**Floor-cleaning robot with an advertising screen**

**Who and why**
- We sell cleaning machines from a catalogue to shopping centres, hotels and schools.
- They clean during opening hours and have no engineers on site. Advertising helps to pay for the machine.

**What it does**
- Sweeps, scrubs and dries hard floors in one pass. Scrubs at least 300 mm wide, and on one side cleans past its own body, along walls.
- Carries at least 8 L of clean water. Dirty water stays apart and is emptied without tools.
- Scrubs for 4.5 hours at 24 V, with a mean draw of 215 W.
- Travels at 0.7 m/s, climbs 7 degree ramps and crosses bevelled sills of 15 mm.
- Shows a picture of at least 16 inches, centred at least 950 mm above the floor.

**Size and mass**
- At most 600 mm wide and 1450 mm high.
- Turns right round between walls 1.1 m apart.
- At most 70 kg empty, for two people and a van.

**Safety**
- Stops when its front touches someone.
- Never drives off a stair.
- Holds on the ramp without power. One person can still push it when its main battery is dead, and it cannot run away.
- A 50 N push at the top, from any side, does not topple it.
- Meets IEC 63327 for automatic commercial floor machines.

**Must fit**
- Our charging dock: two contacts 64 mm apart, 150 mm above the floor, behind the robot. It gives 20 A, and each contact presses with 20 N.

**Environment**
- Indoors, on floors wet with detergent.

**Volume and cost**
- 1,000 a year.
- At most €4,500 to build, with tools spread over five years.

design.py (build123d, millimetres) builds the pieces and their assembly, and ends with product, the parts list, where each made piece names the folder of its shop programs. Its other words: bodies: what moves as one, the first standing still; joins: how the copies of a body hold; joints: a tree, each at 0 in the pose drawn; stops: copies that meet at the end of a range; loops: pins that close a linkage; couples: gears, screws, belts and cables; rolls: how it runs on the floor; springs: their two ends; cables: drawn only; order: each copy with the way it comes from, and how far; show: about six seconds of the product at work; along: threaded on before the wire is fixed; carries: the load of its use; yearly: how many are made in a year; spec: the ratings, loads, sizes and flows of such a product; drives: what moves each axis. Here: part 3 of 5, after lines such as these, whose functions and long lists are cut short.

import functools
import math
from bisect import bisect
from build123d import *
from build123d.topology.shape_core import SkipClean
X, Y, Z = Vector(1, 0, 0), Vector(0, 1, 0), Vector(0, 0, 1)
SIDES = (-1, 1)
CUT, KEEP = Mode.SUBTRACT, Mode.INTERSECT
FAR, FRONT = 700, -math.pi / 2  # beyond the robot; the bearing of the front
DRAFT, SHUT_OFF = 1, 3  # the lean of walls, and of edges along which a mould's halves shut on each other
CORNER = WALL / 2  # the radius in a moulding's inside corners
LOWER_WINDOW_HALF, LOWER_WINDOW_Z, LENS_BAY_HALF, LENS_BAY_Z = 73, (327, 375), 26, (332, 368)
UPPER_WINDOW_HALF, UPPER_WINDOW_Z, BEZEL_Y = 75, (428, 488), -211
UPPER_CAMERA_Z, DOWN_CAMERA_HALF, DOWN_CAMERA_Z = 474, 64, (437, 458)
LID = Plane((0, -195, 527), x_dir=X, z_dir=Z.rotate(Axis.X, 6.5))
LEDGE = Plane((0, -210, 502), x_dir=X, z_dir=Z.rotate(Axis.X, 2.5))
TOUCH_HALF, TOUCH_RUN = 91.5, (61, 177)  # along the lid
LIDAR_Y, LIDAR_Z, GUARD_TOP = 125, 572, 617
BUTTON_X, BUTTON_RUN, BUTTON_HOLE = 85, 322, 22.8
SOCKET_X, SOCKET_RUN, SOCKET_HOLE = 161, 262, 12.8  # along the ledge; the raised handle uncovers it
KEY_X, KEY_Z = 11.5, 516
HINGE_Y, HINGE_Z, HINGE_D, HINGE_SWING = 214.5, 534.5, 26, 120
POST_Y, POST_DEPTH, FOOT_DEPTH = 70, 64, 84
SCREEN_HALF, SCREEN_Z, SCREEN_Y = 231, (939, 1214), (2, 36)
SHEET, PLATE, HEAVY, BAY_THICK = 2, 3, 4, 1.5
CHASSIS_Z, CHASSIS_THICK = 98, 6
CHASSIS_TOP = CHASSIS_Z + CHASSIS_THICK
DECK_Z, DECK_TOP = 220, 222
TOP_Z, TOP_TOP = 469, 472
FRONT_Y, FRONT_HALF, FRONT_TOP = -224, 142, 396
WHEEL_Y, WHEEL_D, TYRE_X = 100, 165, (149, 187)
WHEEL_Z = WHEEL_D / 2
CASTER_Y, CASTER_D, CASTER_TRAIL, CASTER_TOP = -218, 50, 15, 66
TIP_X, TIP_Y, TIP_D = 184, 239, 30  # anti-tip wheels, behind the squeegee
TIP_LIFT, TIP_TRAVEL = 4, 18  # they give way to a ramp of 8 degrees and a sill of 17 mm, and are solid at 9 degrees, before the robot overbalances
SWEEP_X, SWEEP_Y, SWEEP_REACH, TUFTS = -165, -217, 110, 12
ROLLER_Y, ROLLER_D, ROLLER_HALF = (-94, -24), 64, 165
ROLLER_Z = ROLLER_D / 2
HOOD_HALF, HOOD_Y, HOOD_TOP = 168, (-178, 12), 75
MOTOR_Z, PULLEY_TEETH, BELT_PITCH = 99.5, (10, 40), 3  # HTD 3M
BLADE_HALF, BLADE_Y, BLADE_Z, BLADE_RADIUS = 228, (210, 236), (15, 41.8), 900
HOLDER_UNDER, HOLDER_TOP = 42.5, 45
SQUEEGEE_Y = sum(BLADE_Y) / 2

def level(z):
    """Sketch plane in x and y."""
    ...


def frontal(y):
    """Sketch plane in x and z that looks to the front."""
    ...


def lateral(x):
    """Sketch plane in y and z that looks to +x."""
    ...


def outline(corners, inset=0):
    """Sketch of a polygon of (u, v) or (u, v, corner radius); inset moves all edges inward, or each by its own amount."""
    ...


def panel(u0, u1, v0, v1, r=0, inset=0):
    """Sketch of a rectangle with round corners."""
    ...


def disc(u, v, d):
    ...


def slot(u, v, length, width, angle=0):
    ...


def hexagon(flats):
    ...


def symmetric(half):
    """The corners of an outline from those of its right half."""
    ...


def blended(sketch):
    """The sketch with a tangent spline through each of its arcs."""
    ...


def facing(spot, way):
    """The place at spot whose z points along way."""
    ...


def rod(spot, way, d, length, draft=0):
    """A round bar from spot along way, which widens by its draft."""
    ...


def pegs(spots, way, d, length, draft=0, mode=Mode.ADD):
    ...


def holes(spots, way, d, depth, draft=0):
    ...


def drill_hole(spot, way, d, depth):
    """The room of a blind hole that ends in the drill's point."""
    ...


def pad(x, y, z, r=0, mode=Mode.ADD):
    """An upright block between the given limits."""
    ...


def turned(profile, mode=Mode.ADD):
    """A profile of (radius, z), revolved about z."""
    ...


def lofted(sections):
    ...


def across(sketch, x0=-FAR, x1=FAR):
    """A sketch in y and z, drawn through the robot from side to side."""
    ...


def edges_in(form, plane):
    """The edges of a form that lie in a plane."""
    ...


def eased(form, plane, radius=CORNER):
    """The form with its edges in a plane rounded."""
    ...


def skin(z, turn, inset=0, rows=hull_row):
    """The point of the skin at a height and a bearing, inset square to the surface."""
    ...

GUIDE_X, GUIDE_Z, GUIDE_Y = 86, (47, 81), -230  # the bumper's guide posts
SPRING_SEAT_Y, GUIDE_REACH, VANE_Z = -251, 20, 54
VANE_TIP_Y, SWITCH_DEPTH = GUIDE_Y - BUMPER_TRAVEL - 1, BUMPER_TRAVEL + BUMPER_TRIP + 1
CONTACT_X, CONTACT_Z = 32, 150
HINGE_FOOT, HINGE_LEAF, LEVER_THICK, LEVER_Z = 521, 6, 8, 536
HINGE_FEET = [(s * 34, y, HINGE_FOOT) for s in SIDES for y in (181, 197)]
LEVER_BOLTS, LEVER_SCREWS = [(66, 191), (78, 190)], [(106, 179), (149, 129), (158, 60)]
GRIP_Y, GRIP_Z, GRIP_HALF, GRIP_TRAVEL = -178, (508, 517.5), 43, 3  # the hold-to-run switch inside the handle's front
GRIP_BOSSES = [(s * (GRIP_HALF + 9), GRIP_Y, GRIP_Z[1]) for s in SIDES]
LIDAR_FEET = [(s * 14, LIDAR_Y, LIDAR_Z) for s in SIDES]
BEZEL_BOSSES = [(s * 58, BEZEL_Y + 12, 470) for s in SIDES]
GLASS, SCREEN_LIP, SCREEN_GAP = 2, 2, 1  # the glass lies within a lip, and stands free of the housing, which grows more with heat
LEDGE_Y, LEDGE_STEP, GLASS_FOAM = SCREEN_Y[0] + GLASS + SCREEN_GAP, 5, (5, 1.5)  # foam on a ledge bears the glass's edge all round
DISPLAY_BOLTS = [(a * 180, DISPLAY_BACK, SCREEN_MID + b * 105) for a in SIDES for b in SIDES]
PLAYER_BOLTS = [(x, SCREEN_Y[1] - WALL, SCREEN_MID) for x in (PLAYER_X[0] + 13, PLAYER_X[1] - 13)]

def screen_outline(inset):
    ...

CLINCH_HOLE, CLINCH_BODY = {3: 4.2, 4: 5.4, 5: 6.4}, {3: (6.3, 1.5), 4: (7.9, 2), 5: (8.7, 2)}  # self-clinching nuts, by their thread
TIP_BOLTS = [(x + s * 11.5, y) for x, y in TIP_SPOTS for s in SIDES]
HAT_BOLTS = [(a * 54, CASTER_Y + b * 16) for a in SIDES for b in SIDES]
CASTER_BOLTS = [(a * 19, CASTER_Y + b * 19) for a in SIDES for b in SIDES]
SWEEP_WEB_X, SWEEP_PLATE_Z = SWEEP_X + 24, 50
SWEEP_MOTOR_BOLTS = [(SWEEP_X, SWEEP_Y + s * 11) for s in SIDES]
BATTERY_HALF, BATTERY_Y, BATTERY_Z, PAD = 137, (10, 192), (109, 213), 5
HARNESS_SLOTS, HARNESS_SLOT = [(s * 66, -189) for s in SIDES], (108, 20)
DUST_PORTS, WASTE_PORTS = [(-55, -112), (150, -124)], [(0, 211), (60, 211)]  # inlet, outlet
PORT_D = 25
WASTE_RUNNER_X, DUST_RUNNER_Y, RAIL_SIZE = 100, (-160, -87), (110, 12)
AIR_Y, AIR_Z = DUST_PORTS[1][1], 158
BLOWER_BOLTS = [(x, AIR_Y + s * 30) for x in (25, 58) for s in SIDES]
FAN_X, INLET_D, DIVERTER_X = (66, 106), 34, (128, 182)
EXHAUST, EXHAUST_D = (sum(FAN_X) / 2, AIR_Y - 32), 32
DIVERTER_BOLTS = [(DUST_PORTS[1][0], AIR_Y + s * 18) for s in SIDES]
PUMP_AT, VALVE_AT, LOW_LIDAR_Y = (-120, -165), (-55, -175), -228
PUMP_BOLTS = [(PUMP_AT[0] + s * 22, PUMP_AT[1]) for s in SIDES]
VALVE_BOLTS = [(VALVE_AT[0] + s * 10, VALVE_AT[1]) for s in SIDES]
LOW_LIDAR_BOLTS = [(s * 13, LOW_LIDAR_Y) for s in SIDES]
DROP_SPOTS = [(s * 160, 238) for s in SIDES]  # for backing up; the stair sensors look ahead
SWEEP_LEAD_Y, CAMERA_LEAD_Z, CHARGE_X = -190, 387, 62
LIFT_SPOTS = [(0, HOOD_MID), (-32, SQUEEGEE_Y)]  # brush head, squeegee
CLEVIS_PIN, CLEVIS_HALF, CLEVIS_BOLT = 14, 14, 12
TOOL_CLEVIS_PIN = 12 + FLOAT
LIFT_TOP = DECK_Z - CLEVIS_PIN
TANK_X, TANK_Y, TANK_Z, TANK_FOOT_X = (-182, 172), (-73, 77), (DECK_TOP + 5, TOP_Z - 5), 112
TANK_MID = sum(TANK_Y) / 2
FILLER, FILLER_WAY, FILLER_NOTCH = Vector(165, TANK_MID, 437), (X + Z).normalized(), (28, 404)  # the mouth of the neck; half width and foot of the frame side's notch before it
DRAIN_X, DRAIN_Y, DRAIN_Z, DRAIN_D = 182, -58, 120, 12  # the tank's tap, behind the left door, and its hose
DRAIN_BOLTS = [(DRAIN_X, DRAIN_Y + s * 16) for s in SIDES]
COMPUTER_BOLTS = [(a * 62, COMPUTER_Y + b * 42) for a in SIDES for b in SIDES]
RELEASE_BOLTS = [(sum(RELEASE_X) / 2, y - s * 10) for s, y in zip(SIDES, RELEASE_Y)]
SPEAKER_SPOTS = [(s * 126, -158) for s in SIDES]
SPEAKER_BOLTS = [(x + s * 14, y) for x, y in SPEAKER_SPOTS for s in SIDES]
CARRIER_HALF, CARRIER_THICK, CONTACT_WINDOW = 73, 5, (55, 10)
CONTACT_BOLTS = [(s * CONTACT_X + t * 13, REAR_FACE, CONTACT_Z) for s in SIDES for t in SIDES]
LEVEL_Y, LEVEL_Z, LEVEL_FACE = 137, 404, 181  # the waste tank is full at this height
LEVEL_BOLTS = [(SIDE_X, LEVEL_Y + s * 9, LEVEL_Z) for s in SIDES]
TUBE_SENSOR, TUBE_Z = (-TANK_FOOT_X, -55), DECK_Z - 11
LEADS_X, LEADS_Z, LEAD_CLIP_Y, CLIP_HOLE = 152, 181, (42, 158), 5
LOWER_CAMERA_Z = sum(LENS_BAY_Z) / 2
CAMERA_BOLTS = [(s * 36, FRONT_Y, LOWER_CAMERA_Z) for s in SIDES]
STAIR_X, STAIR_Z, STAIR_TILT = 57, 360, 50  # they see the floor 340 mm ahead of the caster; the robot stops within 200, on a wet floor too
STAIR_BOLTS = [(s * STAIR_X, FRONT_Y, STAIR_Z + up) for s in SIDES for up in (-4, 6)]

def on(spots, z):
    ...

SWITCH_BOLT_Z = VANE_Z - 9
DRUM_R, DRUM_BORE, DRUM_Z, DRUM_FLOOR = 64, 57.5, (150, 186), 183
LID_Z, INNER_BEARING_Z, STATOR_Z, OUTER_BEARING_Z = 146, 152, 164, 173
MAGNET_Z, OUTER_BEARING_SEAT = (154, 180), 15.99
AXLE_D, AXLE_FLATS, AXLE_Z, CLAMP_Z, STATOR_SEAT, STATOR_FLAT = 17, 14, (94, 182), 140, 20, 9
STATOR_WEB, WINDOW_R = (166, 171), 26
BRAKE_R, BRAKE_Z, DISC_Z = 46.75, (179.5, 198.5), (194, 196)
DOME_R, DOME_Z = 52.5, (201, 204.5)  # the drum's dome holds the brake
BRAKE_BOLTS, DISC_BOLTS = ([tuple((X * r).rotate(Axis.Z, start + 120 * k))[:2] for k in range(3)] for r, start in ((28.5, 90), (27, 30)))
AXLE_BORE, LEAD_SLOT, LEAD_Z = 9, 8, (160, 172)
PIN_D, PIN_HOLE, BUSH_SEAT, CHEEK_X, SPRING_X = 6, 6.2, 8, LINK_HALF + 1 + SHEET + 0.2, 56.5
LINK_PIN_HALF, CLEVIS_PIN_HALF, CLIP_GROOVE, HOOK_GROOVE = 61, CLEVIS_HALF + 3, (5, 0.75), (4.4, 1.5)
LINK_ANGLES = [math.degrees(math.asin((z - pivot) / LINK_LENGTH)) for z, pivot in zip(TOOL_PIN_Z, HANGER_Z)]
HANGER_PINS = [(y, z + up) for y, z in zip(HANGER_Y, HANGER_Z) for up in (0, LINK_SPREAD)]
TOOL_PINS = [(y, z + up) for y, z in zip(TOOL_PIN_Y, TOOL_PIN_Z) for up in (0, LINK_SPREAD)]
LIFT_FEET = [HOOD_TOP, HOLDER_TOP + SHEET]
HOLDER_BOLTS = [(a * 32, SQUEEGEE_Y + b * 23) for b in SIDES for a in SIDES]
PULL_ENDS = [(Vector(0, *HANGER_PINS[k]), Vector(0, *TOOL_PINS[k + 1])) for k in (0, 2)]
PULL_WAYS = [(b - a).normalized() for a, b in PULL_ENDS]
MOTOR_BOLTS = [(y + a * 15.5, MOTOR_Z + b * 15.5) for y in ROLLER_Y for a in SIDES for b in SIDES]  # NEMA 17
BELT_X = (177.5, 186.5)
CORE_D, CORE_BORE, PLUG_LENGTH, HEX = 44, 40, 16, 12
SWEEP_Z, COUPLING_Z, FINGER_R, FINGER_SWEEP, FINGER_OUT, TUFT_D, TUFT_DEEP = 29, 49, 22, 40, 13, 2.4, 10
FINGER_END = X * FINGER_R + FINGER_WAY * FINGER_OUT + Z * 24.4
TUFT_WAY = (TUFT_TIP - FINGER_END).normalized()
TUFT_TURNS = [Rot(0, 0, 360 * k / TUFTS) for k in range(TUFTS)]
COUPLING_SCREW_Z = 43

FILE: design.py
def sweep_hub_blank():
    with BuildPart() as part:
        turned([(0, SWEEP_Z - 5), (7.2, SWEEP_Z - 5), (7.5, SWEEP_Z - 2.5), (FINGER_R + 3.7, SWEEP_Z - 2.5), (FINGER_R + 4, SWEEP_Z), (10, SWEEP_Z), (9.5, SWEEP_Z + 8), (0, SWEEP_Z + 8)])
        extrude([level(SWEEP_Z) * (turn * Pos(FINGER_R, 0) * Rot(0, 0, FINGER_SWEEP) * panel(-3, FINGER_OUT, -2.6, 2.6)) for turn in TUFT_TURNS], 7, -Z, taper=2)
        add(lofted([level(z) * hexagon(HEX + play) for z, play in ((SWEEP_Z, 0.15), (SWEEP_Z + 8, 0.35))]), mode=CUT)
        holes([(0, 0, SWEEP_Z)], -Z, 10.1, 3)
    return part.part


def make_sweep_hub():
    with BuildPart() as part:
        add(sweep_hub_blank())
        add([turn * drill_hole(FINGER_END + TUFT_WAY * 2, -TUFT_WAY, TUFT_D, TUFT_DEEP + 2) for turn in TUFT_TURNS], mode=CUT)
    return part.part


def make_sweep_coupling():
    """Steel hexagon on the gearmotor's shaft, to which the hub's magnet clings"""
    with BuildPart() as part:
        extrude(level(SWEEP_Z) * hexagon(HEX), COUPLING_Z - SWEEP_Z)
        holes([(0, 0, SWEEP_Z)], Z, 6.05, COUPLING_Z - SWEEP_Z)
        holes([(0, HEX / 2, COUPLING_SCREW_Z)], -Y, 3, HEX / 2)
    return part.part


# ================================================================ squeegee, curved about the z axis of its pieces

SQUEEGEE_CENTRE = SQUEEGEE_Y - BLADE_RADIUS
BLADE_R = [y - SQUEEGEE_CENTRE for y in BLADE_Y]
BLADE_THICK, RIB_Z, RIB_CORNER, BLADE_NOTCHES, NOTCH = 2, 31, 1.2, 10, (4, 8)
BLADE_HALF_ANGLE = round(math.degrees(math.asin(BLADE_HALF / BLADE_R[1])), 1)
GAUGE_R, GAUGE_ANGLES, GAUGE_D, GAUGE_Z = BLADE_RADIUS + 31, (-8.5, 0, 8.5), 20, 28  # support wheels, which let the blades bend by 3 mm
GAUGE_SPOTS = [(Y * GAUGE_R).rotate(Axis.Z, a) for a in GAUGE_ANGLES]
GAUGE_BOLTS = [(spot.X + s * 9, spot.Y) for spot in GAUGE_SPOTS for s in SIDES]


def swept(section, half_angle):
    """A sketch in radius and z, swept through an angle to each side of +y."""
    revolve(Rot(0, 0, 90 - half_angle) * (Plane.XZ * section), Axis.Z, 2 * half_angle)


def make_squeegee_holder():
    """Two ribs grip each blade, whose edge stops where their groove is rounded."""
    blade_at, edge, root = BLADE_R[1] - BLADE_RADIUS, BLADE_THICK / 2, HOLDER_UNDER - BLADE_Z[1]
    ribs = [(-3.2, HOLDER_UNDER, RIB_CORNER), (-2.9, RIB_Z), (0.12 - edge, RIB_Z), (0.25 - edge, HOLDER_UNDER, root), (edge - 0.25, HOLDER_UNDER, root), (edge - 0.12, RIB_Z), (2.9, RIB_Z),
            (3.2, HOLDER_UNDER), (3.2, HOLDER_TOP)]
    with BuildPart() as part:
        swept(blended(Pos(BLADE_RADIUS, 0) * outline(symmetric([(blade_at + r, *rest) for r, *rest in ribs]))), BLADE_HALF_ANGLE)
        for spot in GAUGE_SPOTS:
            pad((spot.X - 15, spot.X + 15), (spot.Y - 21, spot.Y + 10), (HOLDER_UNDER, HOLDER_TOP), 4)
        pegs([(0, BLADE_RADIUS, HOLDER_TOP + 22)], -Z, PORT_D - 0.5, 22.5, 0.6)
        holes([(0, BLADE_RADIUS, RIB_Z - 1)], Z, 20.6, 40, -0.6)
        bosses = [(x, y - SQUEEGEE_CENTRE) for x, y in HOLDER_BOLTS]
        for (x, front), (_, rear) in zip(bosses[:2], bosses[2:]):
            pad((x - 10, x + 10), (front - 7, rear + 7), (HOLDER_UNDER, HOLDER_TOP), 4)
        pegs(on(bosses, RIB_Z + 1), Z, 8.4, 12, 0.6)
        holes(on(bosses, RIB_Z), Z, 3.5, 15, -0.55)
        holes(on(GAUGE_BOLTS, HOLDER_UNDER), Z, 3.4, 3)
    return part.part


def blade(radius, notches):
    with BuildPart() as part:
        swept(panel(radius - BLADE_THICK / 2, radius + BLADE_THICK / 2, *BLADE_Z), BLADE_HALF_ANGLE)
        for k in range(notches):
            extrude(level(BLADE_Z[0]) * (Rot(0, 0, BLADE_HALF_ANGLE * (2 * k + 1 - notches) / notches) * panel(-NOTCH[0] / 2, NOTCH[0] / 2, radius - 3, radius + 3)), NOTCH[1], mode=CUT)
    return part.part


def make_front_blade():
    """Notched, to let the water in."""
    return blade(BLADE_R[0], BLADE_NOTCHES)


def make_rear_blade():
    return blade(BLADE_R[1], 0)


END_THICK, CHANNEL_HALF = 6, (BLADE_R[1] - BLADE_R[0] - BLADE_THICK) / 2
END_BLOCK = symmetric([(CHANNEL_HALF + 0.3, BLADE_Z[0] + 2), (CHANNEL_HALF + 0.3, RIB_Z), (CHANNEL_HALF - 1.8, RIB_Z), (CHANNEL_HALF - 1.8, HOLDER_UNDER, RIB_CORNER + 0.4)])


def make_end_block():
    """Shuts an end of the channel between the blades, so that the air comes in through the notches."""
    with BuildPart() as part:
        extrude(outline(END_BLOCK), END_THICK)
    return part.part


# ================================================================ tanks

TUB_WALL, TUB_Z, TUB_HALF, TUB_LEAD_IN = 3, DECK_TOP + 3.5, 182, 1.5
GASKET, SQUEEZE = 3, 0.9  # the suction draws a lid down onto its foam
WASTE = dict(plan=[(-TUB_HALF, 82, 14), (TUB_HALF, 82, 14), (TUB_HALF, 238, 70), (-TUB_HALF, 238, 70)], top=454, ports=WASTE_PORTS, pipe=425,
             runners=[(s * WASTE_RUNNER_X - 0.8, s * WASTE_RUNNER_X + 0.8, 100, 220) for s in SIDES],
             grips=[((-TUB_HALF, 138), -90, 70, 335), ((TUB_HALF, 138), 90, 70, 335), ((-60, 238), 180, 66, 290)])  # two to carry it, one to draw it out; place, turn, width, top
DUST = dict(plan=[(-TUB_HALF, -172, 14), (TUB_HALF, -172, 14), (TUB_HALF, -76, 14), (-TUB_HALF, -76, 14)], top=440, ports=DUST_PORTS, pipe=250,
            runners=[(-165, 165, y - 0.8, y + 0.8) for y in DUST_RUNNER_Y], grips=[((-TUB_HALF, -124), -90, 56, 320)])
PIPE_D, PIPE_DRAFT, TANK_WALL, GASKET_INSETS = 29, 0.6, 3.5, (2, 5.9)
GRIP_DEEP, GRIP_LIP, GATE_RELIEF = 26, 12, 18


def rim_z(tub):
    return tub["top"] - TUB_WALL - GASKET + SQUEEZE

def grip_room(grip, inset):
    """A finger pocket that runs down through the floor, so that the cavity forms it; built behind a wall that looks to -y."""
    place, turn, width, top = grip
    pocket = lofted([level(z) * panel(-width / 2, width / 2, -20, GRIP_DEEP, 8, -inset - (top - z) * math.tan(math.radians(DRAFT))) for z in (TUB_Z - 5, top + inset)])
    with BuildPart() as room:
        add(eased(pocket, level(top + inset), CORNER + inset))
        if not inset:
            add(lofted([level(z) * panel(-width, width, -30, 7 + by) for z, by in ((top - GRIP_LIP, 0), (top + 5, 0.4))]), mode=CUT)  # the lip
            fillet([edge for edge in room.edges(Select.NEW) if edge.center().Z > top - GRIP_LIP + 1], CORNER - 0.3)
    return Pos(*place) * Rot(0, 0, turn) * room.part


def tub_form(tub, inset, corner=0):
    """A tub whose standpipes rise from the floor; its lower edge has a lead-in, unless its corners are round."""
    floor = TUB_Z + inset
    rows = [(floor, 0)] if corner else [(floor, TUB_LEAD_IN), (floor + TUB_LEAD_IN, 0)]
    with BuildPart() as form:
        add(lofted([level(z) * outline(tub["plan"], 2.4 + inset + by + (rim_z(tub) - z) * math.tan(math.radians(0.7))) for z, by in (*rows, (rim_z(tub) + inset, 0))]))
        pipes = [rod((x, y, TUB_Z), Z, PIPE_D - 2 * (TUB_WALL - inset), tub["pipe"] - TUB_Z, -PIPE_DRAFT) for x, y in tub["ports"]]
        add(pipes + [grip_room(grip, inset) for grip in tub["grips"]], mode=CUT)
        if corner:
            fillet([*form.edges(Select.NEW), *edges_in(form, level(floor))], corner)
    return form.part


def tub_part(tub):
    with BuildPart() as part:
        add(tub_form(tub, 0))
        add(tub_form(tub, TUB_WALL, CORNER), mode=CUT)
        for runner_limits in tub["runners"]:
            extrude(level(DECK_TOP) * panel(*runner_limits), 4, taper=-3)
    return part.part


def lid_part(tub):
    """Its inner lip keeps the tub's rim from being sucked in; a relief in each long side of its skirt clears the mark of the tub's gate."""
    top, ceiling, plan = tub["top"], tub["top"] - TUB_WALL, tub["plan"]
    relief = [(s * GATE_RELIEF / 2, y) for s, (_, y, _) in zip((-1, 1, 1, -1), plan)]
    with BuildPart() as part:
        for corners, rows, mode in ((plan, ((top - 12, 0), (top, 0.25)), Mode.ADD), (plan, ((top - 12, 1.9), (ceiling, 2.2)), CUT), (relief, ((top - 12, 1.4), (ceiling, 1.7)), CUT),
                                    (plan, ((top - 11, 5.9), (ceiling, 5.7)), Mode.ADD), (plan, ((top - 11, 7.6), (ceiling, 7.9)), CUT)):
            add(lofted([level(z) * outline(corners, by) for z, by in rows]), mode=mode)
    return part.part


def gasket_part(tub):
    with BuildPart() as part:
        extrude(level(rim_z(tub) - SQUEEZE) * (outline(tub["plan"], GASKET_INSETS[0]) - outline(tub["plan"], GASKET_INSETS[1])), GASKET)
    return part.part


def make_waste_tank():
    return tub_part(WASTE)


def make_waste_lid():
    return lid_part(WASTE)


def make_waste_gasket():
    return gasket_part(WASTE)


def make_dust_box():
    return tub_part(DUST)


def make_dust_lid():
    return lid_part(DUST)


def make_dust_gasket():
    return gasket_part(DUST)


SEAL_FOOT, SEAL_LIP = 196, [(20, TUB_Z + 0.2), (19.3, TUB_Z + 1)]


def make_port_seal():
    """A tub slides onto its thin lip, which the suction presses home; a bead keeps it in the deck, and the tube below takes a hose."""
    r = PORT_D / 2 + 0.04
    with BuildPart() as part:
        turned([(r - 2.5, SEAL_FOOT), (r, SEAL_FOOT), (r, DECK_Z - 3), (r + 0.6, DECK_Z - 1), (r, DECK_Z), (r, DECK_TOP), (r + 2.5, DECK_TOP), *SEAL_LIP, (r + 1, DECK_TOP + 1.2), (r - 2.5, DECK_TOP)])
    return part.part


NECK_D, NECK_BORE, NECK_LENGTH = 45, 35, 20
TANK_FOOT_Z, VENT_SPOT = DECK_Z - 3, (0, TANK_MID, TANK_Z[1])
TANK_HOLES = [(FILLER, -FILLER_WAY, NECK_BORE), ((-TANK_FOOT_X, TANK_MID, TANK_FOOT_Z), Z, 8), ((TANK_FOOT_X, TANK_MID, TANK_FOOT_Z), Z, 12), (VENT_SPOT, -Z, 8)]  # neck, outlet, drain, vent


def stub(d, length, inset):
    """A round foot or neck, flared into the tank's wall."""
    profile = outline([(0, 0), (d / 2, 0, 4.5), (d / 2, length - 3, 4), (d / 2 + 12, length + 9), (d / 2 + 12, length + 20), (0, length + 20)], [inset] * 5 + [0])
    return Solid.revolve(Plane.XZ * profile, 360, Axis.Z)


def clean_tank_form(inset):
    """Its two feet locate it in the deck, and are the sumps of outlet and drain. The neck stands on a bevel behind the left door, and takes a can's spout or a hose."""
    half, (x0, x1), (z0, z1), root = (TANK_Y[1] - TANK_Y[0]) / 2 - inset, TANK_X, TANK_Z, FILLER - FILLER_WAY * NECK_LENGTH
    side = [(x0, z0, 16), (x1, z0, 16), (x1, root.X + root.Z - x1, 16), (root.X + root.Z - z1, z1, 16), (x0, z1, 16)]
    with BuildPart() as form:
        add(lofted([frontal(TANK_MID + y) * outline(side, inset + by) for y, by in ((-half, 1.4), (0, 0), (half, 1.4))]))
        fillet([e for e in form.edges() if abs(abs(e.center().Y - TANK_MID) - half) < 0.01], 9 - inset)
        add([Pos(s * TANK_FOOT_X, TANK_MID, TANK_FOOT_Z) * stub(30, TANK_Z[0] - TANK_FOOT_Z, inset) for s in SIDES])
        add(facing(FILLER, -FILLER_WAY) * stub(NECK_D, NECK_LENGTH, inset))
    return form.part


def make_clean_tank():
    with BuildPart() as part:
        add(clean_tank_form(0))
        add(clean_tank_form(TANK_WALL), mode=CUT)
        for spot, way, d in TANK_HOLES:
            holes([spot], way, d, 6)
    return part.part


# ================================================================ bought parts

HEADS = {"ISO7380": {3: (5.7, 1.65), 4: (7.6, 2.2), 5: (9.5, 2.75), 6: (10.5, 3.3)}, "ISO4762": {3: (5.5, 3), 4: (7, 4), 5: (8.5, 5), 6: (10, 6)},
         "TAPPING": {2.2: (4.2, 1.8), 2.9: (5.5, 2.4), 3.5: (6.6, 2.9), 4.2: (8, 3.5)}}
PITCH = {3: 0.5, 4: 0.7, 5: 0.8, 6: 1, 12: 1, 22: 1}


def sizes_of(standard):
    kind, size = standard.split()
    d, length = (float(v) for v in size.lstrip("M").split("x"))
    return kind, d, length


def make_screw(standard):
    kind, d, length = sizes_of(standard)
    with BuildPart() as part:
        if kind == "ISO4026":
            turned([(0, -length), (0.38 * d, -length), (d / 2, 0.12 * d - length), (d / 2, 0), (0, 0)])
            extrude(hexagon(d / 2), 0.39 * length, -Z, mode=CUT)
        else:
            r, high = HEADS[kind][d][0] / 2, HEADS[kind][d][1]
            tip = [(0.1 * d, -length), (d / 2, 0.8 * d - length)] if kind == "TAPPING" else [(0.38 * d, -length), (d / 2, 0.12 * d - length)]
            crown = {"ISO7380": [(r, 0.15 * high), (0.9 * r, 0.4 * high), (0.41 * r, high)], "ISO4762": [(r, 0.9 * high), (0.9 * r, high)], "TAPPING": [(r, 0.58 * high), (0.65 * r, high)]}[kind]
            turned([(0, -length), *tip, (d / 2, 0), (r, 0), *crown, (0, high)])
            extrude(level(high) * hexagon((0.75 if kind == "ISO4762" else 0.55) * d), 0.55 * high, -Z, mode=CUT)
    return part.part


def make_ring(bore, outside, low, high):
    """Washers, bearing rings, inserts, standoffs and the like."""
    with BuildPart() as part:
        turned([(bore / 2, low), (outside / 2, low), (outside / 2, high), (bore / 2, high)])
    return part.part


def make_seal(shaft, bore, width):
    """A rubber-cased lip seal, a little over its bore."""
    return make_ring(shaft, bore + 0.1, 0, width)


def make_revolved(profile):
    with BuildPart() as part:
        turned(profile)
    return part.part


def make_dowel(d, length):
    return make_revolved([(0, 0), (d / 2 - 0.3, 0), (d / 2, 0.3), (d / 2, length - 0.3), (d / 2 - 0.3, length), (0, length)])


def make_clinch_nut(d):
    shank, (body, high) = CLINCH_HOLE[d], CLINCH_BODY[d]
    return make_revolved([(d / 2, -0.9), (shank / 2, -0.9), (shank / 2, 0), (body / 2, 0), (body / 2, high), (d / 2, high)])


def make_grommet(hole, length):
    """A rubber bush, pushed into its hole up to the flange."""
    r = hole / 2
    return make_revolved([(r - 1.5, -length), (r + 0.2, -length), (r + 0.2, 0), (r + 1.5, 0), (r + 1.5, 1.5), (r - 1.5, 1.5)])


def make_clip():
    """DIN 6799 5, open toward -x."""
    with BuildPart() as part:
        extrude(disc(0, 0, 11) - disc(0, 0, CLIP_GROOVE[0]) - outline([(0, -2.05), (0, 2.05), (-6, 2.05), (-6, -2.05)]), 0.7)
    return part.part


def make_unit(x, y, z, r=2, taps=()):
    """A plain housing with tapped holes, each (mouth, way, d, depth)."""
    with BuildPart() as part:
        pad(x, y, z, r)
        tap(taps)
    return part.part


def tap(taps):
    for mouth, way, d, depth in taps:
        holes([mouth], way, d, depth)


def taps_at(spots, way, d, depth):
    return [(Vector(spot), way, d, depth) for spot in spots]


TAPS = {
    "Caster plate": taps_at([(x, y - CASTER_Y, CASTER_TOP) for x, y in CASTER_BOLTS], -Z, 5, 6),
    "Tip stem": taps_at([(x - TIP_X, 0, CHASSIS_Z) for x, _ in TIP_BOLTS[2:]], -Z, 4, 9),
    "Gauge fork": taps_at([(s * 9, 0, HOLDER_UNDER) for s in SIDES], -Z, 3, 4),
    "Sweep motor": taps_at([(x - SWEEP_X, y - SWEEP_Y, SWEEP_PLATE_Z + SHEET) for x, y in SWEEP_MOTOR_BOLTS], Z, 3, 5),
    "Roller motor": taps_at([(y - ROLLER_Y[0], z - MOTOR_Z, 0) for y, z in MOTOR_BOLTS[:4]], Z, 3, 6),
    "Roller pulley": taps_at([(0, 8, -5.7)], -Y, 3, 4.5),
    "Blower": taps_at(on(BLOWER_BOLTS, CHASSIS_TOP), Z, 4, 9),
    "Diverter": taps_at(on(DIVERTER_BOLTS, CHASSIS_TOP), Z, 4, 9),
    "Pump": taps_at(on(PUMP_BOLTS, CHASSIS_TOP), Z, 4, 9),
    "Water valve": taps_at(on(VALVE_BOLTS, CHASSIS_TOP), Z, 3, 7),
    "Low lidar": taps_at(on(LOW_LIDAR_BOLTS, CHASSIS_TOP), Z, 3, 7),
    "Top lidar": taps_at(LIDAR_FEET, Z, 3, 7),
    "Drop sensor": taps_at([(0, 0, 0)], -Z, 3, 7),
    "Bumper switch": taps_at([(0, GUIDE_Y, SWITCH_BOLT_Z)], -Y, 3, 7),
    "Lower camera": taps_at([(x, y - SHEET, z) for x, y, z in CAMERA_BOLTS], -Y, 3, 8),
    "Computer": taps_at(on(COMPUTER_BOLTS, TOP_TOP), Z, 4, 8),
    "Release battery": taps_at(on(RELEASE_BOLTS, TOP_TOP), Z, 4, 8),
    "Speaker": taps_at([(x - SPEAKER_SPOTS[0][0], 0, 0) for x, _ in SPEAKER_BOLTS[:2]], Z, 3, 8),
    "Charging contact": taps_at([(x + CONTACT_X, y + CARRIER_THICK, z) for x, y, z in CONTACT_BOLTS[:2]], Y, 4, 9),
    "Stair sensor": taps_at([(0, y - SHEET, z) for _, y, z in STAIR_BOLTS[:2]], -Y, 3, 5),
    **dict.fromkeys(["Level sensor", "Tank switch"], taps_at([(0, y - LEVEL_Y, 0) for _, y, _ in LEVEL_BOLTS], -X, 3, 6)),
    "Tube sensor": taps_at([(0, 0, DECK_Z)], -Z, 3, 5),
    "Brake": taps_at(on(BRAKE_BOLTS, STATOR_WEB[1]), Z, 4, 9),
    "Brake disc": taps_at(on(DISC_BOLTS, DOME_Z[0]), -Z, 4, DOME_Z[0] - DISC_Z[0]),
    "Display": taps_at(DISPLAY_BOLTS, -Y, 4, 7),
    "Media player": taps_at(PLAYER_BOLTS, -Y, 3, 7),
    "Left hinge base": taps_at([spot for spot in HINGE_FEET if spot[0] > 0], Z, 5, HINGE_LEAF),
    "Right hinge base": taps_at([spot for spot in HINGE_FEET if spot[0] < 0], Z, 5, HINGE_LEAF),
}


def make_stator():
    """27 wound teeth on a hub whose bore has the axle's flat; the leads come out in a window of its web."""
    low, high = STATOR_WEB
    with BuildPart() as part:
        turned([(0, STATOR_Z), (15, STATOR_Z), (15, low), (34, low), (34, 158), (37, 158), (37, 155.5, 2), (47, 155.5, 2), (47, 158), (51.5, 158), (51.5, 176), (47, 176),
                (47, 178.5, 2), (37, 178.5, 2), (37, 176), (34, 176), (34, high), (15, high), (15, OUTER_BEARING_Z - 0.6), (0, OUTER_BEARING_Z - 0.6)])
        extrude([level(150) * (Rot(0, 0, 360 * k / 27) * panel(36, 53, -0.8, 0.8)) for k in range(27)], 30, mode=CUT)
        extrude(level(STATOR_Z) * (disc(0, 0, STATOR_SEAT - 0.03) - panel(-12, 12, STATOR_FLAT + 0.02, 12)), 10, mode=CUT)
        pad((-AXLE_BORE / 2, AXLE_BORE / 2), (-WINDOW_R, 0), (STATOR_Z, high + 0.2), 1, CUT)
        holes(on(BRAKE_BOLTS, low), Z, 4.5, high - low)
    return part.part


def make_brake():
    """Magnet, springs and armature, and beyond the disc the counter plate; it stands on the stator's web."""
    (low, high), (near, far), web = BRAKE_Z, DISC_Z, STATOR_WEB[1]
    with BuildPart() as part:
        turned([(23.5, web), (33.8, web), (33.8, low), (BRAKE_R, low), (BRAKE_R, high), (32.5, high), (32.5, far + 0.1), (BRAKE_R - 3.25, far + 0.1), (BRAKE_R - 3.25, near - 0.1), (23.5, near - 0.1)])
        tap(TAPS["Brake"])
    return part.part


def make_brake_disc():
    """The friction disc, and the splined hub on which it floats."""
    with BuildPart() as part:
        turned([(22, DISC_Z[0]), (BRAKE_R - 3.75, DISC_Z[0]), (BRAKE_R - 3.75, DISC_Z[1]), (32, DISC_Z[1]), (32, DOME_Z[0]), (22, DOME_Z[0])])
        tap(TAPS["Brake disc"])
    return part.part


def make_magnet_ring():
    """30 magnets in a steel yoke."""
    with BuildPart() as part:
        add(make_ring(104, 2 * DRUM_BORE - 0.06, *MAGNET_Z))
        extrude([level(MAGNET_Z[0]) * (Rot(0, 0, 12 * k) * panel(51, 54.5, -0.4, 0.4)) for k in range(30)], 26, mode=CUT)
    return part.part


def make_caster_wheel(d, width, bore):
    return make_revolved([(bore / 2, -width / 2), (d / 2, -width / 2, width / 4), (d / 2, width / 2, width / 4), (bore / 2, width / 2)])


def fork(d, width, trail, crown, axle, high=None):
    """Adds a caster's legs and axle under a crown at that height."""
    high = high or d / 2
    for x in (-width / 2 - 3, width / 2 + 0.5):
        extrude(lateral(x) * outline([(-0.28 * d, crown + 1), (trail - 0.16 * d, high - 0.16 * d, 0.1 * d), (trail + 0.16 * d, high - 0.16 * d, 0.1 * d), (0.3 * d, crown + 1)]), 2.5)
    pegs([(-width / 2 - 3, trail, high)], X, axle, width + 6)


def make_caster_plate():
    with BuildPart() as part:
        pad((-26, 26), (-26, 26), (CASTER_TOP - 6, CASTER_TOP), 5)
        turned([(0, 53), (5, 53), (5, 57), (17, 57), (17, CASTER_TOP - 3), (0, CASTER_TOP - 3)])
        tap(TAPS["Caster plate"])
    return part.part


def make_caster_fork():
    """With two small rollers at its sides that lead it up a step."""
    with BuildPart() as part:
        pad((-21, 21), (-16, 17), (53, 57), 2)
        fork(CASTER_D, 36, CASTER_TRAIL, 53, 8)
        for s in SIDES:
            pegs([(s * 19, 4, 34)], X * s, 9, 10)
            pegs([(s * 28, 0, 28)], X * s, 24, 14)
        holes([(0, 0, 53)], Z, 10.1, 4)
    return part.part


TIP_CROWN = (TIP_LIFT + TIP_D + 2, TIP_LIFT + TIP_D + 5)
TIP_GUIDE = (TIP_CROWN[1] + TIP_TRAVEL, TIP_CROWN[1] + TIP_TRAVEL + 16)


def make_tip_stem():
    """Guides the plunger's hexagon, and holds the spring."""
    with BuildPart() as part:
        pad((-16, 16), (-9, 9), (TIP_GUIDE[0], CHASSIS_Z), 2)
        extrude(level(TIP_GUIDE[0]) * hexagon(10.2), TIP_GUIDE[1] - TIP_GUIDE[0], mode=CUT)
        holes([(0, 0, TIP_GUIDE[1])], Z, 14.5, CHASSIS_Z - 2 - TIP_GUIDE[1])
        tap(TAPS["Tip stem"])
    return part.part


def make_tip_plunger():
    with BuildPart() as part:
        pad((-10, 10), (-9, 9), TIP_CROWN, 1)
        fork(TIP_D, 14, 0, TIP_CROWN[0], 5, TIP_D / 2 + TIP_LIFT)
        extrude(level(TIP_CROWN[1]) * hexagon(10), TIP_GUIDE[1] - TIP_CROWN[1])
        pegs([(0, 0, TIP_GUIDE[1])], Z, 14, 3)
    return part.part


def make_gauge_fork():
    with BuildPart() as part:
        pad((-13, 13), (-9, 9), (HOLDER_UNDER - 4, HOLDER_UNDER), 2)
        fork(GAUGE_D, 8, 0, HOLDER_UNDER - 4, 4, GAUGE_Z)
        tap(TAPS["Gauge fork"])
    return part.part


def make_flat_shaft(d, low, high, flat):
    """A motor's shaft with a flat toward +y between the limits flat."""
    with BuildPart() as part:
        pegs([(0, 0, low)], Z, d, high - low)
        pad((-d, d), (d / 2 - 0.5, d), flat, mode=CUT)
    return part.part


def make_sweep_motor():
    face = SWEEP_PLATE_Z + SHEET
    with BuildPart() as part:
        turned([(3.03, face - 2), (6, face - 2), (6, face), (16, face), (16, face + 20), (15, face + 20), (15, face + 43), (0, face + 43), (0, face + 12), (3.03, face + 12)])
        tap(TAPS["Sweep motor"])
    return part.part


def make_roller_motor():
    with BuildPart() as part:
        pad((-21, 21), (-21, 21), (0, 63), 5)
        pegs([(0, 0, 0)], -Z, 22, 2)
        holes([(0, 0, -2)], Z, 5.06, 42)
        tap(TAPS["Roller motor"])
    return part.part


PULLEY_R = [teeth * BELT_PITCH / 2 / math.pi - 0.38 for teeth in PULLEY_TEETH]
PULLEY_Z = (HOOD_HALF - BELT_X[1] - 1, HOOD_HALF - BELT_X[0] + 1)


def pulley_teeth(teeth, r):
    extrude([level(PULLEY_Z[0]) * (Rot(0, 0, 360 * k / teeth) * slot(r, 0, 2.3, 1.5)) for k in range(teeth)], PULLEY_Z[1] - PULLEY_Z[0], mode=CUT)


def make_motor_pulley():
    (low, high), r = PULLEY_Z, PULLEY_R[0]
    with BuildPart() as part:
        turned([(0, low - 1), (6.5, low - 1), (6.5, low), (r, low), (r, high), (6.5, high), (6.5, high + 4), (0, high + 4)])
        pulley_teeth(PULLEY_TEETH[0], r)
        add(make_flat_shaft(5.05, low - 1, 0, (low - 1, 0)), mode=CUT)
    return part.part


def make_roller_pulley():
    (low, high), r = PULLEY_Z, PULLEY_R[1]
    with BuildPart() as part:
        turned([(4.01, low), (r, low), (r, high), (8, high), (8, -3.3), (6, -3.3), (6, 0), (4.01, 0)])
        pulley_teeth(PULLEY_TEETH[1], r)
        tap(TAPS["Roller pulley"])
    return part.part


def make_belt():
    span = MOTOR_Z - ROLLER_Z
    lean = math.asin((PULLEY_R[1] - PULLEY_R[0]) / span)

    def loop(by):
        (a, b), (c, d) = [[Vector(s * (r + by) * math.cos(lean), y + (r + by) * math.sin(lean)) for s in SIDES] for r, y in zip(PULLEY_R, (span, 0))]
        return Face(Wire([Edge.make_three_point_arc(c, (0, -PULLEY_R[1] - by), d), Edge.make_line(d, b), Edge.make_three_point_arc(b, (0, span + PULLEY_R[0] + by), a), Edge.make_line(a, c)]))
    with BuildPart() as part:
        extrude(level(HOOD_HALF - BELT_X[1]) * (loop(1.3) - loop(0)), BELT_X[1] - BELT_X[0], Z)
    return part.part


def make_bristles():
    rows, root, tip = 60, CORE_D / 2 + 2, ROLLER_D / 2
    pitch = 2 * ROLLER_HALF / rows
    tufts = [(r, pitch * (k + 0.5) + by - ROLLER_HALF) for k in range(rows) for r, by in ((root, -1.8), (tip, -1.3), (tip, 1.3), (root, 1.8))]
    return make_revolved([(CORE_D / 2 + 0.02, -ROLLER_HALF), (root, -ROLLER_HALF), *tufts, (root, ROLLER_HALF), (CORE_D / 2 + 0.02, ROLLER_HALF)])


EYE_WIDE, ROD_LENGTH = 2 * (CLEVIS_HALF - SHEET) - 0.4, 63


def make_actuator(length):
    """Hangs from its pin at the origin."""
    with BuildPart() as part:
        turned([(5.05, -length), (9, -length), (9, 22 - length), (14, 22 - length), (14, -9, 2), (5, -9), (5, 0), (0, 0), (0, 55 - length), (5.05, 55 - length)])
        pegs([(-EYE_WIDE / 2, 0, 0)], X, 12, EYE_WIDE)
        holes([(-CLEVIS_HALF, 0, 0)], X, PIN_D + 0.06, 2 * CLEVIS_HALF)
    return part.part


def make_actuator_rod():
    """Built about its eye."""
    with BuildPart() as part:
        pegs([(0, 0, 0)], Z, 10, ROD_LENGTH)
        pegs([(-EYE_WIDE / 2, 0, 0)], X, 12, EYE_WIDE)
        holes([(-CLEVIS_HALF, 0, 0)], X, PIN_D + 0.06, 2 * CLEVIS_HALF)
    return part.part


BLOWER_BACK, INLET_END = FAN_X[0] - 48, FAN_X[1] + 10


def make_blower():
    """Its scroll is closed, and blows down through the chassis."""
    with BuildPart() as part:
        for x, d, length in ((BLOWER_BACK, 60, 48), (FAN_X[0], 100, FAN_X[1] - FAN_X[0]), (FAN_X[1], INLET_D, INLET_END - FAN_X[1])):
            pegs([(x, AIR_Y, AIR_Z)], X, d, length)
        pegs([(*EXHAUST, CHASSIS_Z)], Z, EXHAUST_D + 0.4, AIR_Z - CHASSIS_Z)
        for x in (BLOWER_BOLTS[0][0], BLOWER_BOLTS[2][0]):  # rubber mounts
            pad((x - 6, x + 6), (AIR_Y - 37, AIR_Y + 37), (CHASSIS_TOP, AIR_Z - 20), 3)
        holes([(FAN_X[0] + 4, AIR_Y, AIR_Z)], X, 94, FAN_X[1] - FAN_X[0] - 8)
        holes([(FAN_X[1] - 5, AIR_Y, AIR_Z)], X, PORT_D, 30)
        holes([(*EXHAUST, CHASSIS_Z)], Z, EXHAUST_D - 4, AIR_Z - CHASSIS_Z)
        tap(TAPS["Blower"])
    return part.part


WET_HOSE = (165, 184)  # x, z of the hose from the waste tank


def make_diverter():
    x = DUST_PORTS[1][0]
    with BuildPart() as part:
        pad(DIVERTER_X, (AIR_Y - 27, AIR_Y + 27), (CHASSIS_TOP, SEAL_FOOT), 4)
        pegs([(INLET_END + 2, AIR_Y, AIR_Z)], X, INLET_D, 12)
        pegs([(x, AIR_Y, SEAL_FOOT)], Z, 31, 10)
        pegs([(WET_HOSE[0], AIR_Y + 20, WET_HOSE[1] - 2)], Y, PORT_D, 30)
        pad((132, 178), (AIR_Y - 23, AIR_Y + 23), (140, SEAL_FOOT - 3), 4, CUT)
        holes([(x, AIR_Y, SEAL_FOOT)], Z, PORT_D - 0.2, 10)
        holes([(x, AIR_Y, 180)], Z, 20, 20)
        holes([(WET_HOSE[0], AIR_Y, WET_HOSE[1] - 2)], Y, 20, 50)
        holes([(INLET_END, AIR_Y, AIR_Z)], X, PORT_D, 20)
        tap(TAPS["Diverter"])
    return part.part


def make_elbow():
    with BuildPart() as part:
        turned([(0, 168), (14.5, 168, 8), (14.5, SEAL_FOOT - 2), (15.5, SEAL_FOOT - 2), (15.5, SEAL_FOOT + 10), (PORT_D / 2 - 0.1, SEAL_FOOT + 10), (PORT_D / 2 - 0.1, SEAL_FOOT), (0, SEAL_FOOT)])
        pegs([(0, 0, WET_HOSE[1] - 3)], X, PORT_D, 32)
        holes([(0, 0, WET_HOSE[1] - 3)], X, 20, 32)
        holes([(0, 0, 174)], Z, 20.4, 30)
    return part.part


PUSH_IN = 10  # the outside of a push-in port for 6 mm tube
TANK_BARB = [(5.5, 0), (4.3, 0), (4.3, TANK_WALL + 0.2), (4.8, TANK_WALL + 0.2), (3.7, 7)]


def make_pump():
    x, y = PUMP_AT
    with BuildPart() as part:
        pad((x - 30, x + 30), (y - 16, y + 16), (CHASSIS_TOP, CHASSIS_TOP + 12), 3)
        pegs([(x - 30, y, 126)], X, 28, 36)
        pad((x + 6, x + 28), (y - 16, y + 16), (CHASSIS_TOP, 142), 3)
        pegs([(x + 17, y + s * 8, 142) for s in SIDES], Z, PUSH_IN, 10)
        tap(TAPS["Pump"])
    return part.part


def make_water_valve():
    x, y = VALVE_AT
    with BuildPart() as part:
        pad((x - 15, x + 25), (y - 10, y + 10), (CHASSIS_TOP, 122), 3)
        pegs([(x, y, 122)], Z, 19, 24)
        pegs([(x + 19, y, 122)], Z, PUSH_IN, 10)
        pegs([(x, y, 115)], Y, PUSH_IN, 20)
        tap(TAPS["Water valve"])
    return part.part


def make_tank_outlet():
    with BuildPart() as part:
        turned([(0, -14), (5.5, -14), *TANK_BARB, (0, 7)])
        pegs([(0, 0, -8)], -Y, PUSH_IN, 15)
        holes([(0, 0, -10)], Z, 4, 17)
        holes([(0, 0, -8)], -Y, 3.6, 15)
    return part.part


def make_tank_drain():
    with BuildPart() as part:
        turned([(0, -16), (TANK_BARB[0][0] + 2, -16), *((r + 2, z) for r, z in TANK_BARB), (0, 7)])
        pegs([(0, 0, -9)], -Y, DRAIN_D, 14)
        holes([(0, 0, -13)], Z, DRAIN_D - 4, 20)
        holes([(0, 0, -9)], -Y, DRAIN_D - 4.4, 14)
    return part.part


def make_filler():
    """The cap; its skirt grips the tank's neck, and it is pulled off by its knob."""
    grip, outside = NECK_D / 2 - 0.6, NECK_D / 2 + 3
    return make_revolved([(grip, -12), (outside, -12), (outside, 3, 2), (6, 3), (6, 8), (10, 9), (10, 12, 1.5), (0, 12), (0, 0), (grip, 0)])


def make_drain_tap():
    """A ball tap on a foot, with its lever on top and a hose tail at each end."""
    with BuildPart() as part:
        pad((DRAIN_X - 10, DRAIN_X + 10), (DRAIN_Y - 22, DRAIN_Y + 22), (CHASSIS_TOP, CHASSIS_TOP + 3), 3)
        pad((DRAIN_X - 10, DRAIN_X + 10), (DRAIN_Y - 10, DRAIN_Y + 10), (CHASSIS_TOP, DRAIN_Z + 10), 3)
        pegs([(DRAIN_X - 22, DRAIN_Y, DRAIN_Z)], X, DRAIN_D, 44)
        pegs([(DRAIN_X, DRAIN_Y, DRAIN_Z + 10)], Z, 12, 3)
        extrude(level(DRAIN_Z + 13) * slot(DRAIN_X, DRAIN_Y, 22, 8, 90), 9)
        for s in SIDES:
            holes([(DRAIN_X + s * 22, DRAIN_Y, DRAIN_Z)], -X * s, DRAIN_D - 4, 17)
        holes(on(DRAIN_BOLTS, CHASSIS_TOP), Z, 4.5, 3)
    return part.part


def make_edge_trim():
    with BuildPart() as part:
        for z, by, high in ((DECK_Z - 1, 0.4, SHEET + 1), (DECK_TOP, 3, 1.2)):
            extrude(level(z) * (slot(0, 0, *(size + by for size in HARNESS_SLOT)) - slot(0, 0, *(size - 2 for size in HARNESS_SLOT))), high)
    return part.part


def make_battery():
    with BuildPart() as part:
        pad((-BATTERY_HALF, BATTERY_HALF), BATTERY_Y, BATTERY_Z, 10)
        pad((30, 66), (BATTERY_Y[0] - 12, BATTERY_Y[0]), (170, 190), 1)
        pegs([(s * CHARGE_X, BATTERY_Y[1], CONTACT_Z) for s in SIDES], Y, 12, 5)
    return part.part


def on_pipe(tub, port, reach, grip=0.04):
    """Cuts the room of a standpipe, and the way on from its mouth."""
    add(rod((*tub["ports"][port], TUB_Z), Z, PIPE_D - grip, tub["pipe"] - TUB_Z, -PIPE_DRAFT), mode=CUT)
    holes([(*tub["ports"][port], tub["pipe"])], Z, 19, reach)


def make_float_valve():
    """The cage with the ball hangs beside the standpipe."""
    (x, y), z, reach = WASTE_PORTS[1], WASTE["pipe"], 36
    with BuildPart() as part:
        extrude(level(z) * slot(x, y - reach / 2, reach + 32, 32, 90), 23)
        pegs([(x, y, z)], -Z, 32, 12)
        pegs([(x, y - reach, z)], -Z, 32, 45)
        on_pipe(WASTE, 1, 20)
        extrude(level(z + 2) * slot(x, y - reach / 2, reach + 19, 19, 90), 19, mode=CUT)
        holes([(x, y - reach, z - 3)], Z, 19, 6)
        holes([(x, y - reach, z - 42)], Z, 27, 40)
        extrude([level(z - 40) * slot(x, y - reach, 35, 7, a) for a in (0, 60, 120)], 34, mode=CUT)
    return part.part


def make_deflector():
    """Turns the incoming water away from the float valve."""
    (x, y), z = WASTE_PORTS[0], WASTE["pipe"]
    with BuildPart() as part:
        pegs([(x, y, z - 12)], Z, 32, 35)
        on_pipe(WASTE, 0, 21)
        holes([(x, y, z + 11)], -X, 18, 17)
    return part.part


CUFF = 10


def make_cuff():
    """The stretchy end of a hose; it takes a spigot whose tip is at the origin."""
    return make_revolved([(12.1, -CUFF), (14.5, -CUFF), (14.5, CUFF), (10.5, CUFF), (10.5, 0), (12.1, 0)])


def make_filter():
    (x, y), z = DUST_PORTS[1], DUST["pipe"]
    with BuildPart() as part:
        pegs([(x, y, z - 12)], Z, 44, 170)
        on_pipe(DUST, 1, 150)
    return part.part


def make_dust_bag():
    """It fills from the top: a sleeve leads from the collar up to a window under the ceiling, so no dust runs back."""
    (x, y), z, ceiling = DUST_PORTS[0], DUST["pipe"], DUST["top"] - 9
    with BuildPart() as part:
        pad((-149, 122), (-163, -85), (z - 12, ceiling + 1), 12)
        pad((-148, 121), (-162, -86), (z - 11, ceiling), 11, CUT)
        pegs([(x, y, z - 12)], Z, 44, 12)
        pegs([(x, y, z)], Z, 34, ceiling - z)
        holes([(x, y, z)], Z, 32, ceiling - z)
        pad((x, x + 20), (y - 14, y + 14), (ceiling - 24, ceiling), mode=CUT)
        on_pipe(DUST, 0, 2, 0.8)
    return part.part


def make_top_lidar():
    with BuildPart() as part:
        add(Pos(0, LIDAR_Y, LIDAR_Z) * make_revolved([(0, 0), (21, 0), (21, 9), (20, 9), (19.5, 22), (19.2, 22), (18.8, 36, 1.5), (0, 36)]))
        tap(TAPS["Top lidar"])
    return part.part


def make_low_lidar():
    with BuildPart() as part:
        pad((-19, 19), (LOW_LIDAR_Y - 19, LOW_LIDAR_Y + 19), (CHASSIS_TOP, CHASSIS_TOP + 10), 6)
        pegs([(0, LOW_LIDAR_Y, CHASSIS_TOP)], Z, 35, 28)
        tap(TAPS["Low lidar"])
    return part.part


def make_lower_camera():
    face = FRONT_Y - SHEET
    with BuildPart() as part:
        extrude(frontal(face) * panel(-45, 45, *LENS_BAY_Z, 4), 16)
        extrude(frontal(face) * panel(-LENS_BAY_HALF, LENS_BAY_HALF, *LENS_BAY_Z, 6, 0.6), 21.5)
        holes([(s * 15.5, face - 21.5, LOWER_CAMERA_Z + 7) for s in SIDES], Y, 15, 1.2, -40)
        tap(TAPS["Lower camera"])
    return part.part


def make_upper_camera():
    """One depth camera looks ahead; the other leans out over the sill, and looks down at the floor."""
    face, ear, (low, high) = BEZEL_Y + 2.5, BEZEL_BOSSES[0], DOWN_CAMERA_Z
    with BuildPart() as part:
        extrude(frontal(face + 20) * panel(-52, 52, low, UPPER_CAMERA_Z + 11, 4), 19.8)
        extrude(frontal(ear[1] + 2) * slot(0, ear[2], -2 * ear[0] + 10, 10), 2)
        extrude(frontal(face + 1) * slot(0, UPPER_CAMERA_Z, 81, 18), 4)
        add(across(outline([(face + 12, low), (face - 5, low), (face - 20, high - 2), (face - 20, high), (face + 12, high)]), -DOWN_CAMERA_HALF, DOWN_CAMERA_HALF))
        holes([(x, face - 3, UPPER_CAMERA_Z) for x in (-31, 0, 31)], Y, 11, 1, -40)
        holes(BEZEL_BOSSES, Y, 3.2, 2)
    return part.part

def make_stair_sensor():
    """A wedge whose face looks down and ahead."""
    back, down = FRONT_Y - SHEET, -Y.rotate(Axis.X, STAIR_TILT)
    lens, along = Vector(0, back - 13, STAIR_Z), down.cross(X) * 6
    with BuildPart() as part:
        add(across(outline([(back, STAIR_Z - 9), (back - 7, STAIR_Z - 9), *(tuple(lens + along * s)[1:] for s in SIDES[::-1]), (back - 15, STAIR_Z + 11), (back, STAIR_Z + 11)]), -8, 8))
        holes([lens], -down, 6, 0.6)
        tap(TAPS["Stair sensor"])
    return part.part


def make_tube_sensor():
    with BuildPart() as part:
        pad((-8, 8), (-8, 8), (TUBE_Z - 7, DECK_Z), 2)
        holes([(0, -8, TUBE_Z)], Y, 6.2, 16)
        tap(TAPS["Tube sensor"])
    return part.part


def make_push_clip(bore, reach):
    """A ring on a stem, whose split foot snaps through a hole of the sheet at z = 0."""
    r, under = CLIP_HOLE / 2, -SHEET - 0.05
    with BuildPart() as part:
        turned([(0, under - 3), (r - 0.7, under - 3), (r + 0.45, under), (r - 0.05, under), (r - 0.05, 0), (5, 0), (5, 1), (3, 1), (3, reach), (0, reach)])
        pad((-1, 1), (-r - 1, r + 1), (under - 3, 0), mode=CUT)
        pegs([(0, -4, reach)], Y, bore + 3, 8)
        holes([(0, -4, reach)], Y, bore, 8)
    return part.part


def make_bumper_switch():
    with BuildPart() as part:
        pad((-6, 6), (GUIDE_Y - SWITCH_DEPTH, GUIDE_Y), (SWITCH_BOLT_Z - 4, VANE_Z + 4))
        pad((-1.6, 1.6), (GUIDE_Y - SWITCH_DEPTH, GUIDE_Y), (VANE_Z - 5, VANE_Z + 4), mode=CUT)
        tap(TAPS["Bumper switch"])
    return part.part


def make_touch_panel():
    with BuildPart() as part:
        pad((-TOUCH_HALF, TOUCH_HALF), TOUCH_RUN, (-2, 0), 3)
        pad((9 - TOUCH_HALF, TOUCH_HALF - 9), (TOUCH_RUN[0] + 8, TOUCH_RUN[1] - 8), (-8, -2), 2)
    return part.part


def grip_bar(play, travel):
    """The bar with its flange, or the room in which it slides."""
    low = GRIP_Z[0]
    for half, z in ((GRIP_HALF - 5, (low - GRIP_TRAVEL, low + 2)), (GRIP_HALF - 3, (low + 2, low + 4 + travel))):
        extrude(level(z[0]) * panel(-half, half, GRIP_Y - 4.5, GRIP_Y + 4.5, 2, -play), z[1] - z[0], mode=CUT if play else Mode.ADD)


def make_grip_switch():
    with BuildPart() as part:
        pad((-GRIP_HALF, GRIP_HALF), (GRIP_Y - 6.5, GRIP_Y + 6.5), GRIP_Z, 3)
        extrude(level(GRIP_Z[1]) * slot(0, GRIP_Y, 2 * GRIP_BOSSES[1][0] + 9, 9), 2, -Z)
        holes(GRIP_BOSSES, -Z, 3.2, 2)
        grip_bar(0.15, GRIP_TRAVEL)
    return part.part


def make_grip_bar():
    with BuildPart() as part:
        grip_bar(0, 0)
    return part.part


HINGE_PIN, HINGE_LEAD_X, HINGE_OUTLET = 19, (29, 66), -Y.rotate(Axis.X, 45)  # the leads of keys and grip run through the hollow pins


def make_hinge_base():
    with BuildPart() as part:
        pad((22, 46), (HINGE_Y - 38, HINGE_Y), (HINGE_FOOT, HINGE_FOOT + HINGE_LEAF), 1)
        pegs([(22, HINGE_Y, HINGE_Z)], X, HINGE_D, 24)
        pegs([(38, HINGE_Y, HINGE_Z)], Y, 9, HINGE_D / 2 + 4)  # release button
        hinge_lug(2 * HINGE_SWING, 46)
        holes([(24, HINGE_Y, HINGE_Z)], X, HINGE_PIN, 30)
        holes([(HINGE_LEAD_X[0], HINGE_Y, HINGE_Z)], -Y, 6, HINGE_D / 2 + 1)
        tap(TAPS["Left hinge base"])
    return part.part


def hinge_lug(start, x):
    """The two lugs of a hinge stop it at both ends."""
    sector = outline([(0, 0), *((HINGE_D * math.cos(a), HINGE_D * math.sin(a)) for a in (math.radians(start + HINGE_SWING * k / 3) for k in range(4)))])
    extrude(lateral(x) * (Pos(HINGE_Y, HINGE_Z) * (sector & disc(0, 0, HINGE_D))), 5.8, X)


def make_hinge_arm():
    leaf = (LEVER_Z - HINGE_LEAF, LEVER_Z)
    with BuildPart() as part:
        pegs([(34, HINGE_Y, HINGE_Z)], X, HINGE_PIN, 18)
        hinge_lug(HINGE_SWING, 46.2)
        pegs([(52, HINGE_Y, HINGE_Z)], X, HINGE_D, 22)
        pad((58, 84), (HINGE_Y - 29, HINGE_Y - 12), leaf, 2)
        pad((58, 74), (HINGE_Y - 20, HINGE_Y), leaf)
        holes([(34, HINGE_Y, HINGE_Z)], X, 11, 37)
        holes([(HINGE_LEAD_X[1], HINGE_Y, HINGE_Z)], HINGE_OUTLET, 6, HINGE_D / 2 + 1)
        holes(on(LEVER_BOLTS, LEVER_Z), -Z, 5.5, HINGE_LEAF)
    return part.part


def make_screen_glass():
    with BuildPart() as part:
        extrude(frontal(SCREEN_Y[0] + GLASS) * screen_outline(SCREEN_LIP + SCREEN_GAP), GLASS)
    return part.part


def make_glass_foam():
    edge, (width, thick) = SCREEN_LIP + SCREEN_GAP, GLASS_FOAM
    with BuildPart() as part:
        extrude(frontal(LEDGE_Y) * (screen_outline(edge) - screen_outline(edge + width)), thick)
    return part.part


def make_flat(half, y, z, r, taps=()):
    """An upright plate that faces the front."""
    with BuildPart() as part:
        extrude(frontal(y[1]) * panel(*half, *z, r), y[1] - y[0])
        tap(taps)
    return part.part


# ================================================================ where the copies stand


def heads(spots, way):
    return [facing(spot, way) for spot in spots]


def both_sides(spots, sign=1):
    """Screws along x at (x, y, z) and at its mirror image; their heads look outward, or inward with sign -1."""
    return [facing((s * x, y, z), X * s * sign) for s in SIDES for x, y, z in spots]


def within(frames, places):
    return [frame * place for frame in frames for place in places]


HERE = Location()
WHEELS = [facing((0, WHEEL_Y, WHEEL_Z), X * s) for s in SIDES]
AXLE_SEATS = [Pos(0, WHEEL_Y) * Rot(0, 0, turn) for turn in (180, 0)]
POSTS = [Pos(0, POST_Y) * Rot(0, 0, turn) for turn in (180, 0)]
ROLLERS = [facing((-HOOD_HALF, y, ROLLER_Z), X) for y in ROLLER_Y]
MOTORS = [facing((-HOOD_HALF, y, MOTOR_Z), X) for y in ROLLER_Y]
ROLLER_ENDS = [facing((ROLLER_HALF, y, ROLLER_Z), -X) for y in ROLLER_Y]
SWEEP = Pos(SWEEP_X, SWEEP_Y)
SQUEEGEE = Pos(0, SQUEEGEE_CENTRE)
GAUGES = [SQUEEGEE * Pos(spot) for spot in GAUGE_SPOTS]
LINKS = [Pos(0, y, z) * Rot(0, 0, 180 * (k < 2)) * Rot(LINK_ANGLES[k // 2], 0, 0) for k, (y, z) in enumerate(HANGER_PINS)]
LINK_PINS = heads([(0, y, z) for y, z in HANGER_PINS + TOOL_PINS], X)
LIFT_TOPS = [Vector(x, y, LIFT_TOP) for x, y in LIFT_SPOTS]
LIFT_EYES = [Vector(x, y, z + TOOL_CLEVIS_PIN) for (x, y), z in zip(LIFT_SPOTS, LIFT_FEET)]
DECK_CLEVISES, TOOL_CLEVISES = [Pos(x, y, DECK_Z) * Rot(0, 180, 0) for x, y in LIFT_SPOTS], [Pos(x, y, z) for (x, y), z in zip(LIFT_SPOTS, LIFT_FEET)]
CLEVIS_PINS = heads(LIFT_TOPS + LIFT_EYES, X)
BUTTONS = [LID.location * Pos(s * BUTTON_X, BUTTON_RUN) for s in SIDES]
SOCKET = LEDGE.location * Pos(SOCKET_X, SOCKET_RUN)
KEY_SPOT = skin(KEY_Z, FRONT)
KEY_WAY = X.cross(skin(KEY_Z + 7, FRONT) - skin(KEY_Z - 7, FRONT))
PAD_X, TANK_PAD, BATTERY_FOAM = (70, 85), 7, 10


def clips(pins, groove):
    return within(pins, [Pos(0, 0, z) for z in (-groove - 0.72, groove + 0.02)])


def in_clevis(places):
    return within(places, [Pos(0, s * CLEVIS_BOLT, SHEET) for s in SIDES])


def pull_springs(n):
    return heads([PULL_ENDS[n][0] - PULL_WAYS[n] * HOOK_GROOVE[0] / 2 + X * s * SPRING_X for s in SIDES], PULL_WAYS[n])


SCREWS = {  # name: standard, places. Every screw in a metal thread goes in with thread locker
    "Low lidar screw": ("ISO7380 M3x10", heads(on(LOW_LIDAR_BOLTS, CHASSIS_Z), -Z)),
    "Drop sensor screw": ("ISO7380 M3x10", heads(on(DROP_SPOTS, CHASSIS_TOP), Z)),
    "Valve screw": ("ISO7380 M3x10", heads(on(VALVE_BOLTS, CHASSIS_Z), -Z)),
    "Unit screw": ("ISO7380 M4x12", heads(on(BLOWER_BOLTS + DIVERTER_BOLTS + PUMP_BOLTS, CHASSIS_Z), -Z)),
    "Tap screw": ("ISO7380 M4x8", heads(on(DRAIN_BOLTS, CHASSIS_TOP + 3), Z)),
    "Tip screw": ("ISO7380 M4x12", heads(on(TIP_BOLTS, CHASSIS_TOP), Z)),
    "Caster screw": ("ISO7380 M5x10", heads(on(CASTER_BOLTS, CASTER_TOP + HEAVY), Z)),
    "Caster bracket screw": ("ISO7380 M5x10", heads(on(HAT_BOLTS, CHASSIS_Z - HEAVY), -Z)),
    "Sweep motor screw": ("ISO7380 M3x6", heads(on(SWEEP_MOTOR_BOLTS, SWEEP_PLATE_Z), -Z)),
    "Coupling set screw": ("ISO4026 M3x4", [SWEEP * facing((0, 6.5, COUPLING_SCREW_Z), Y)]),
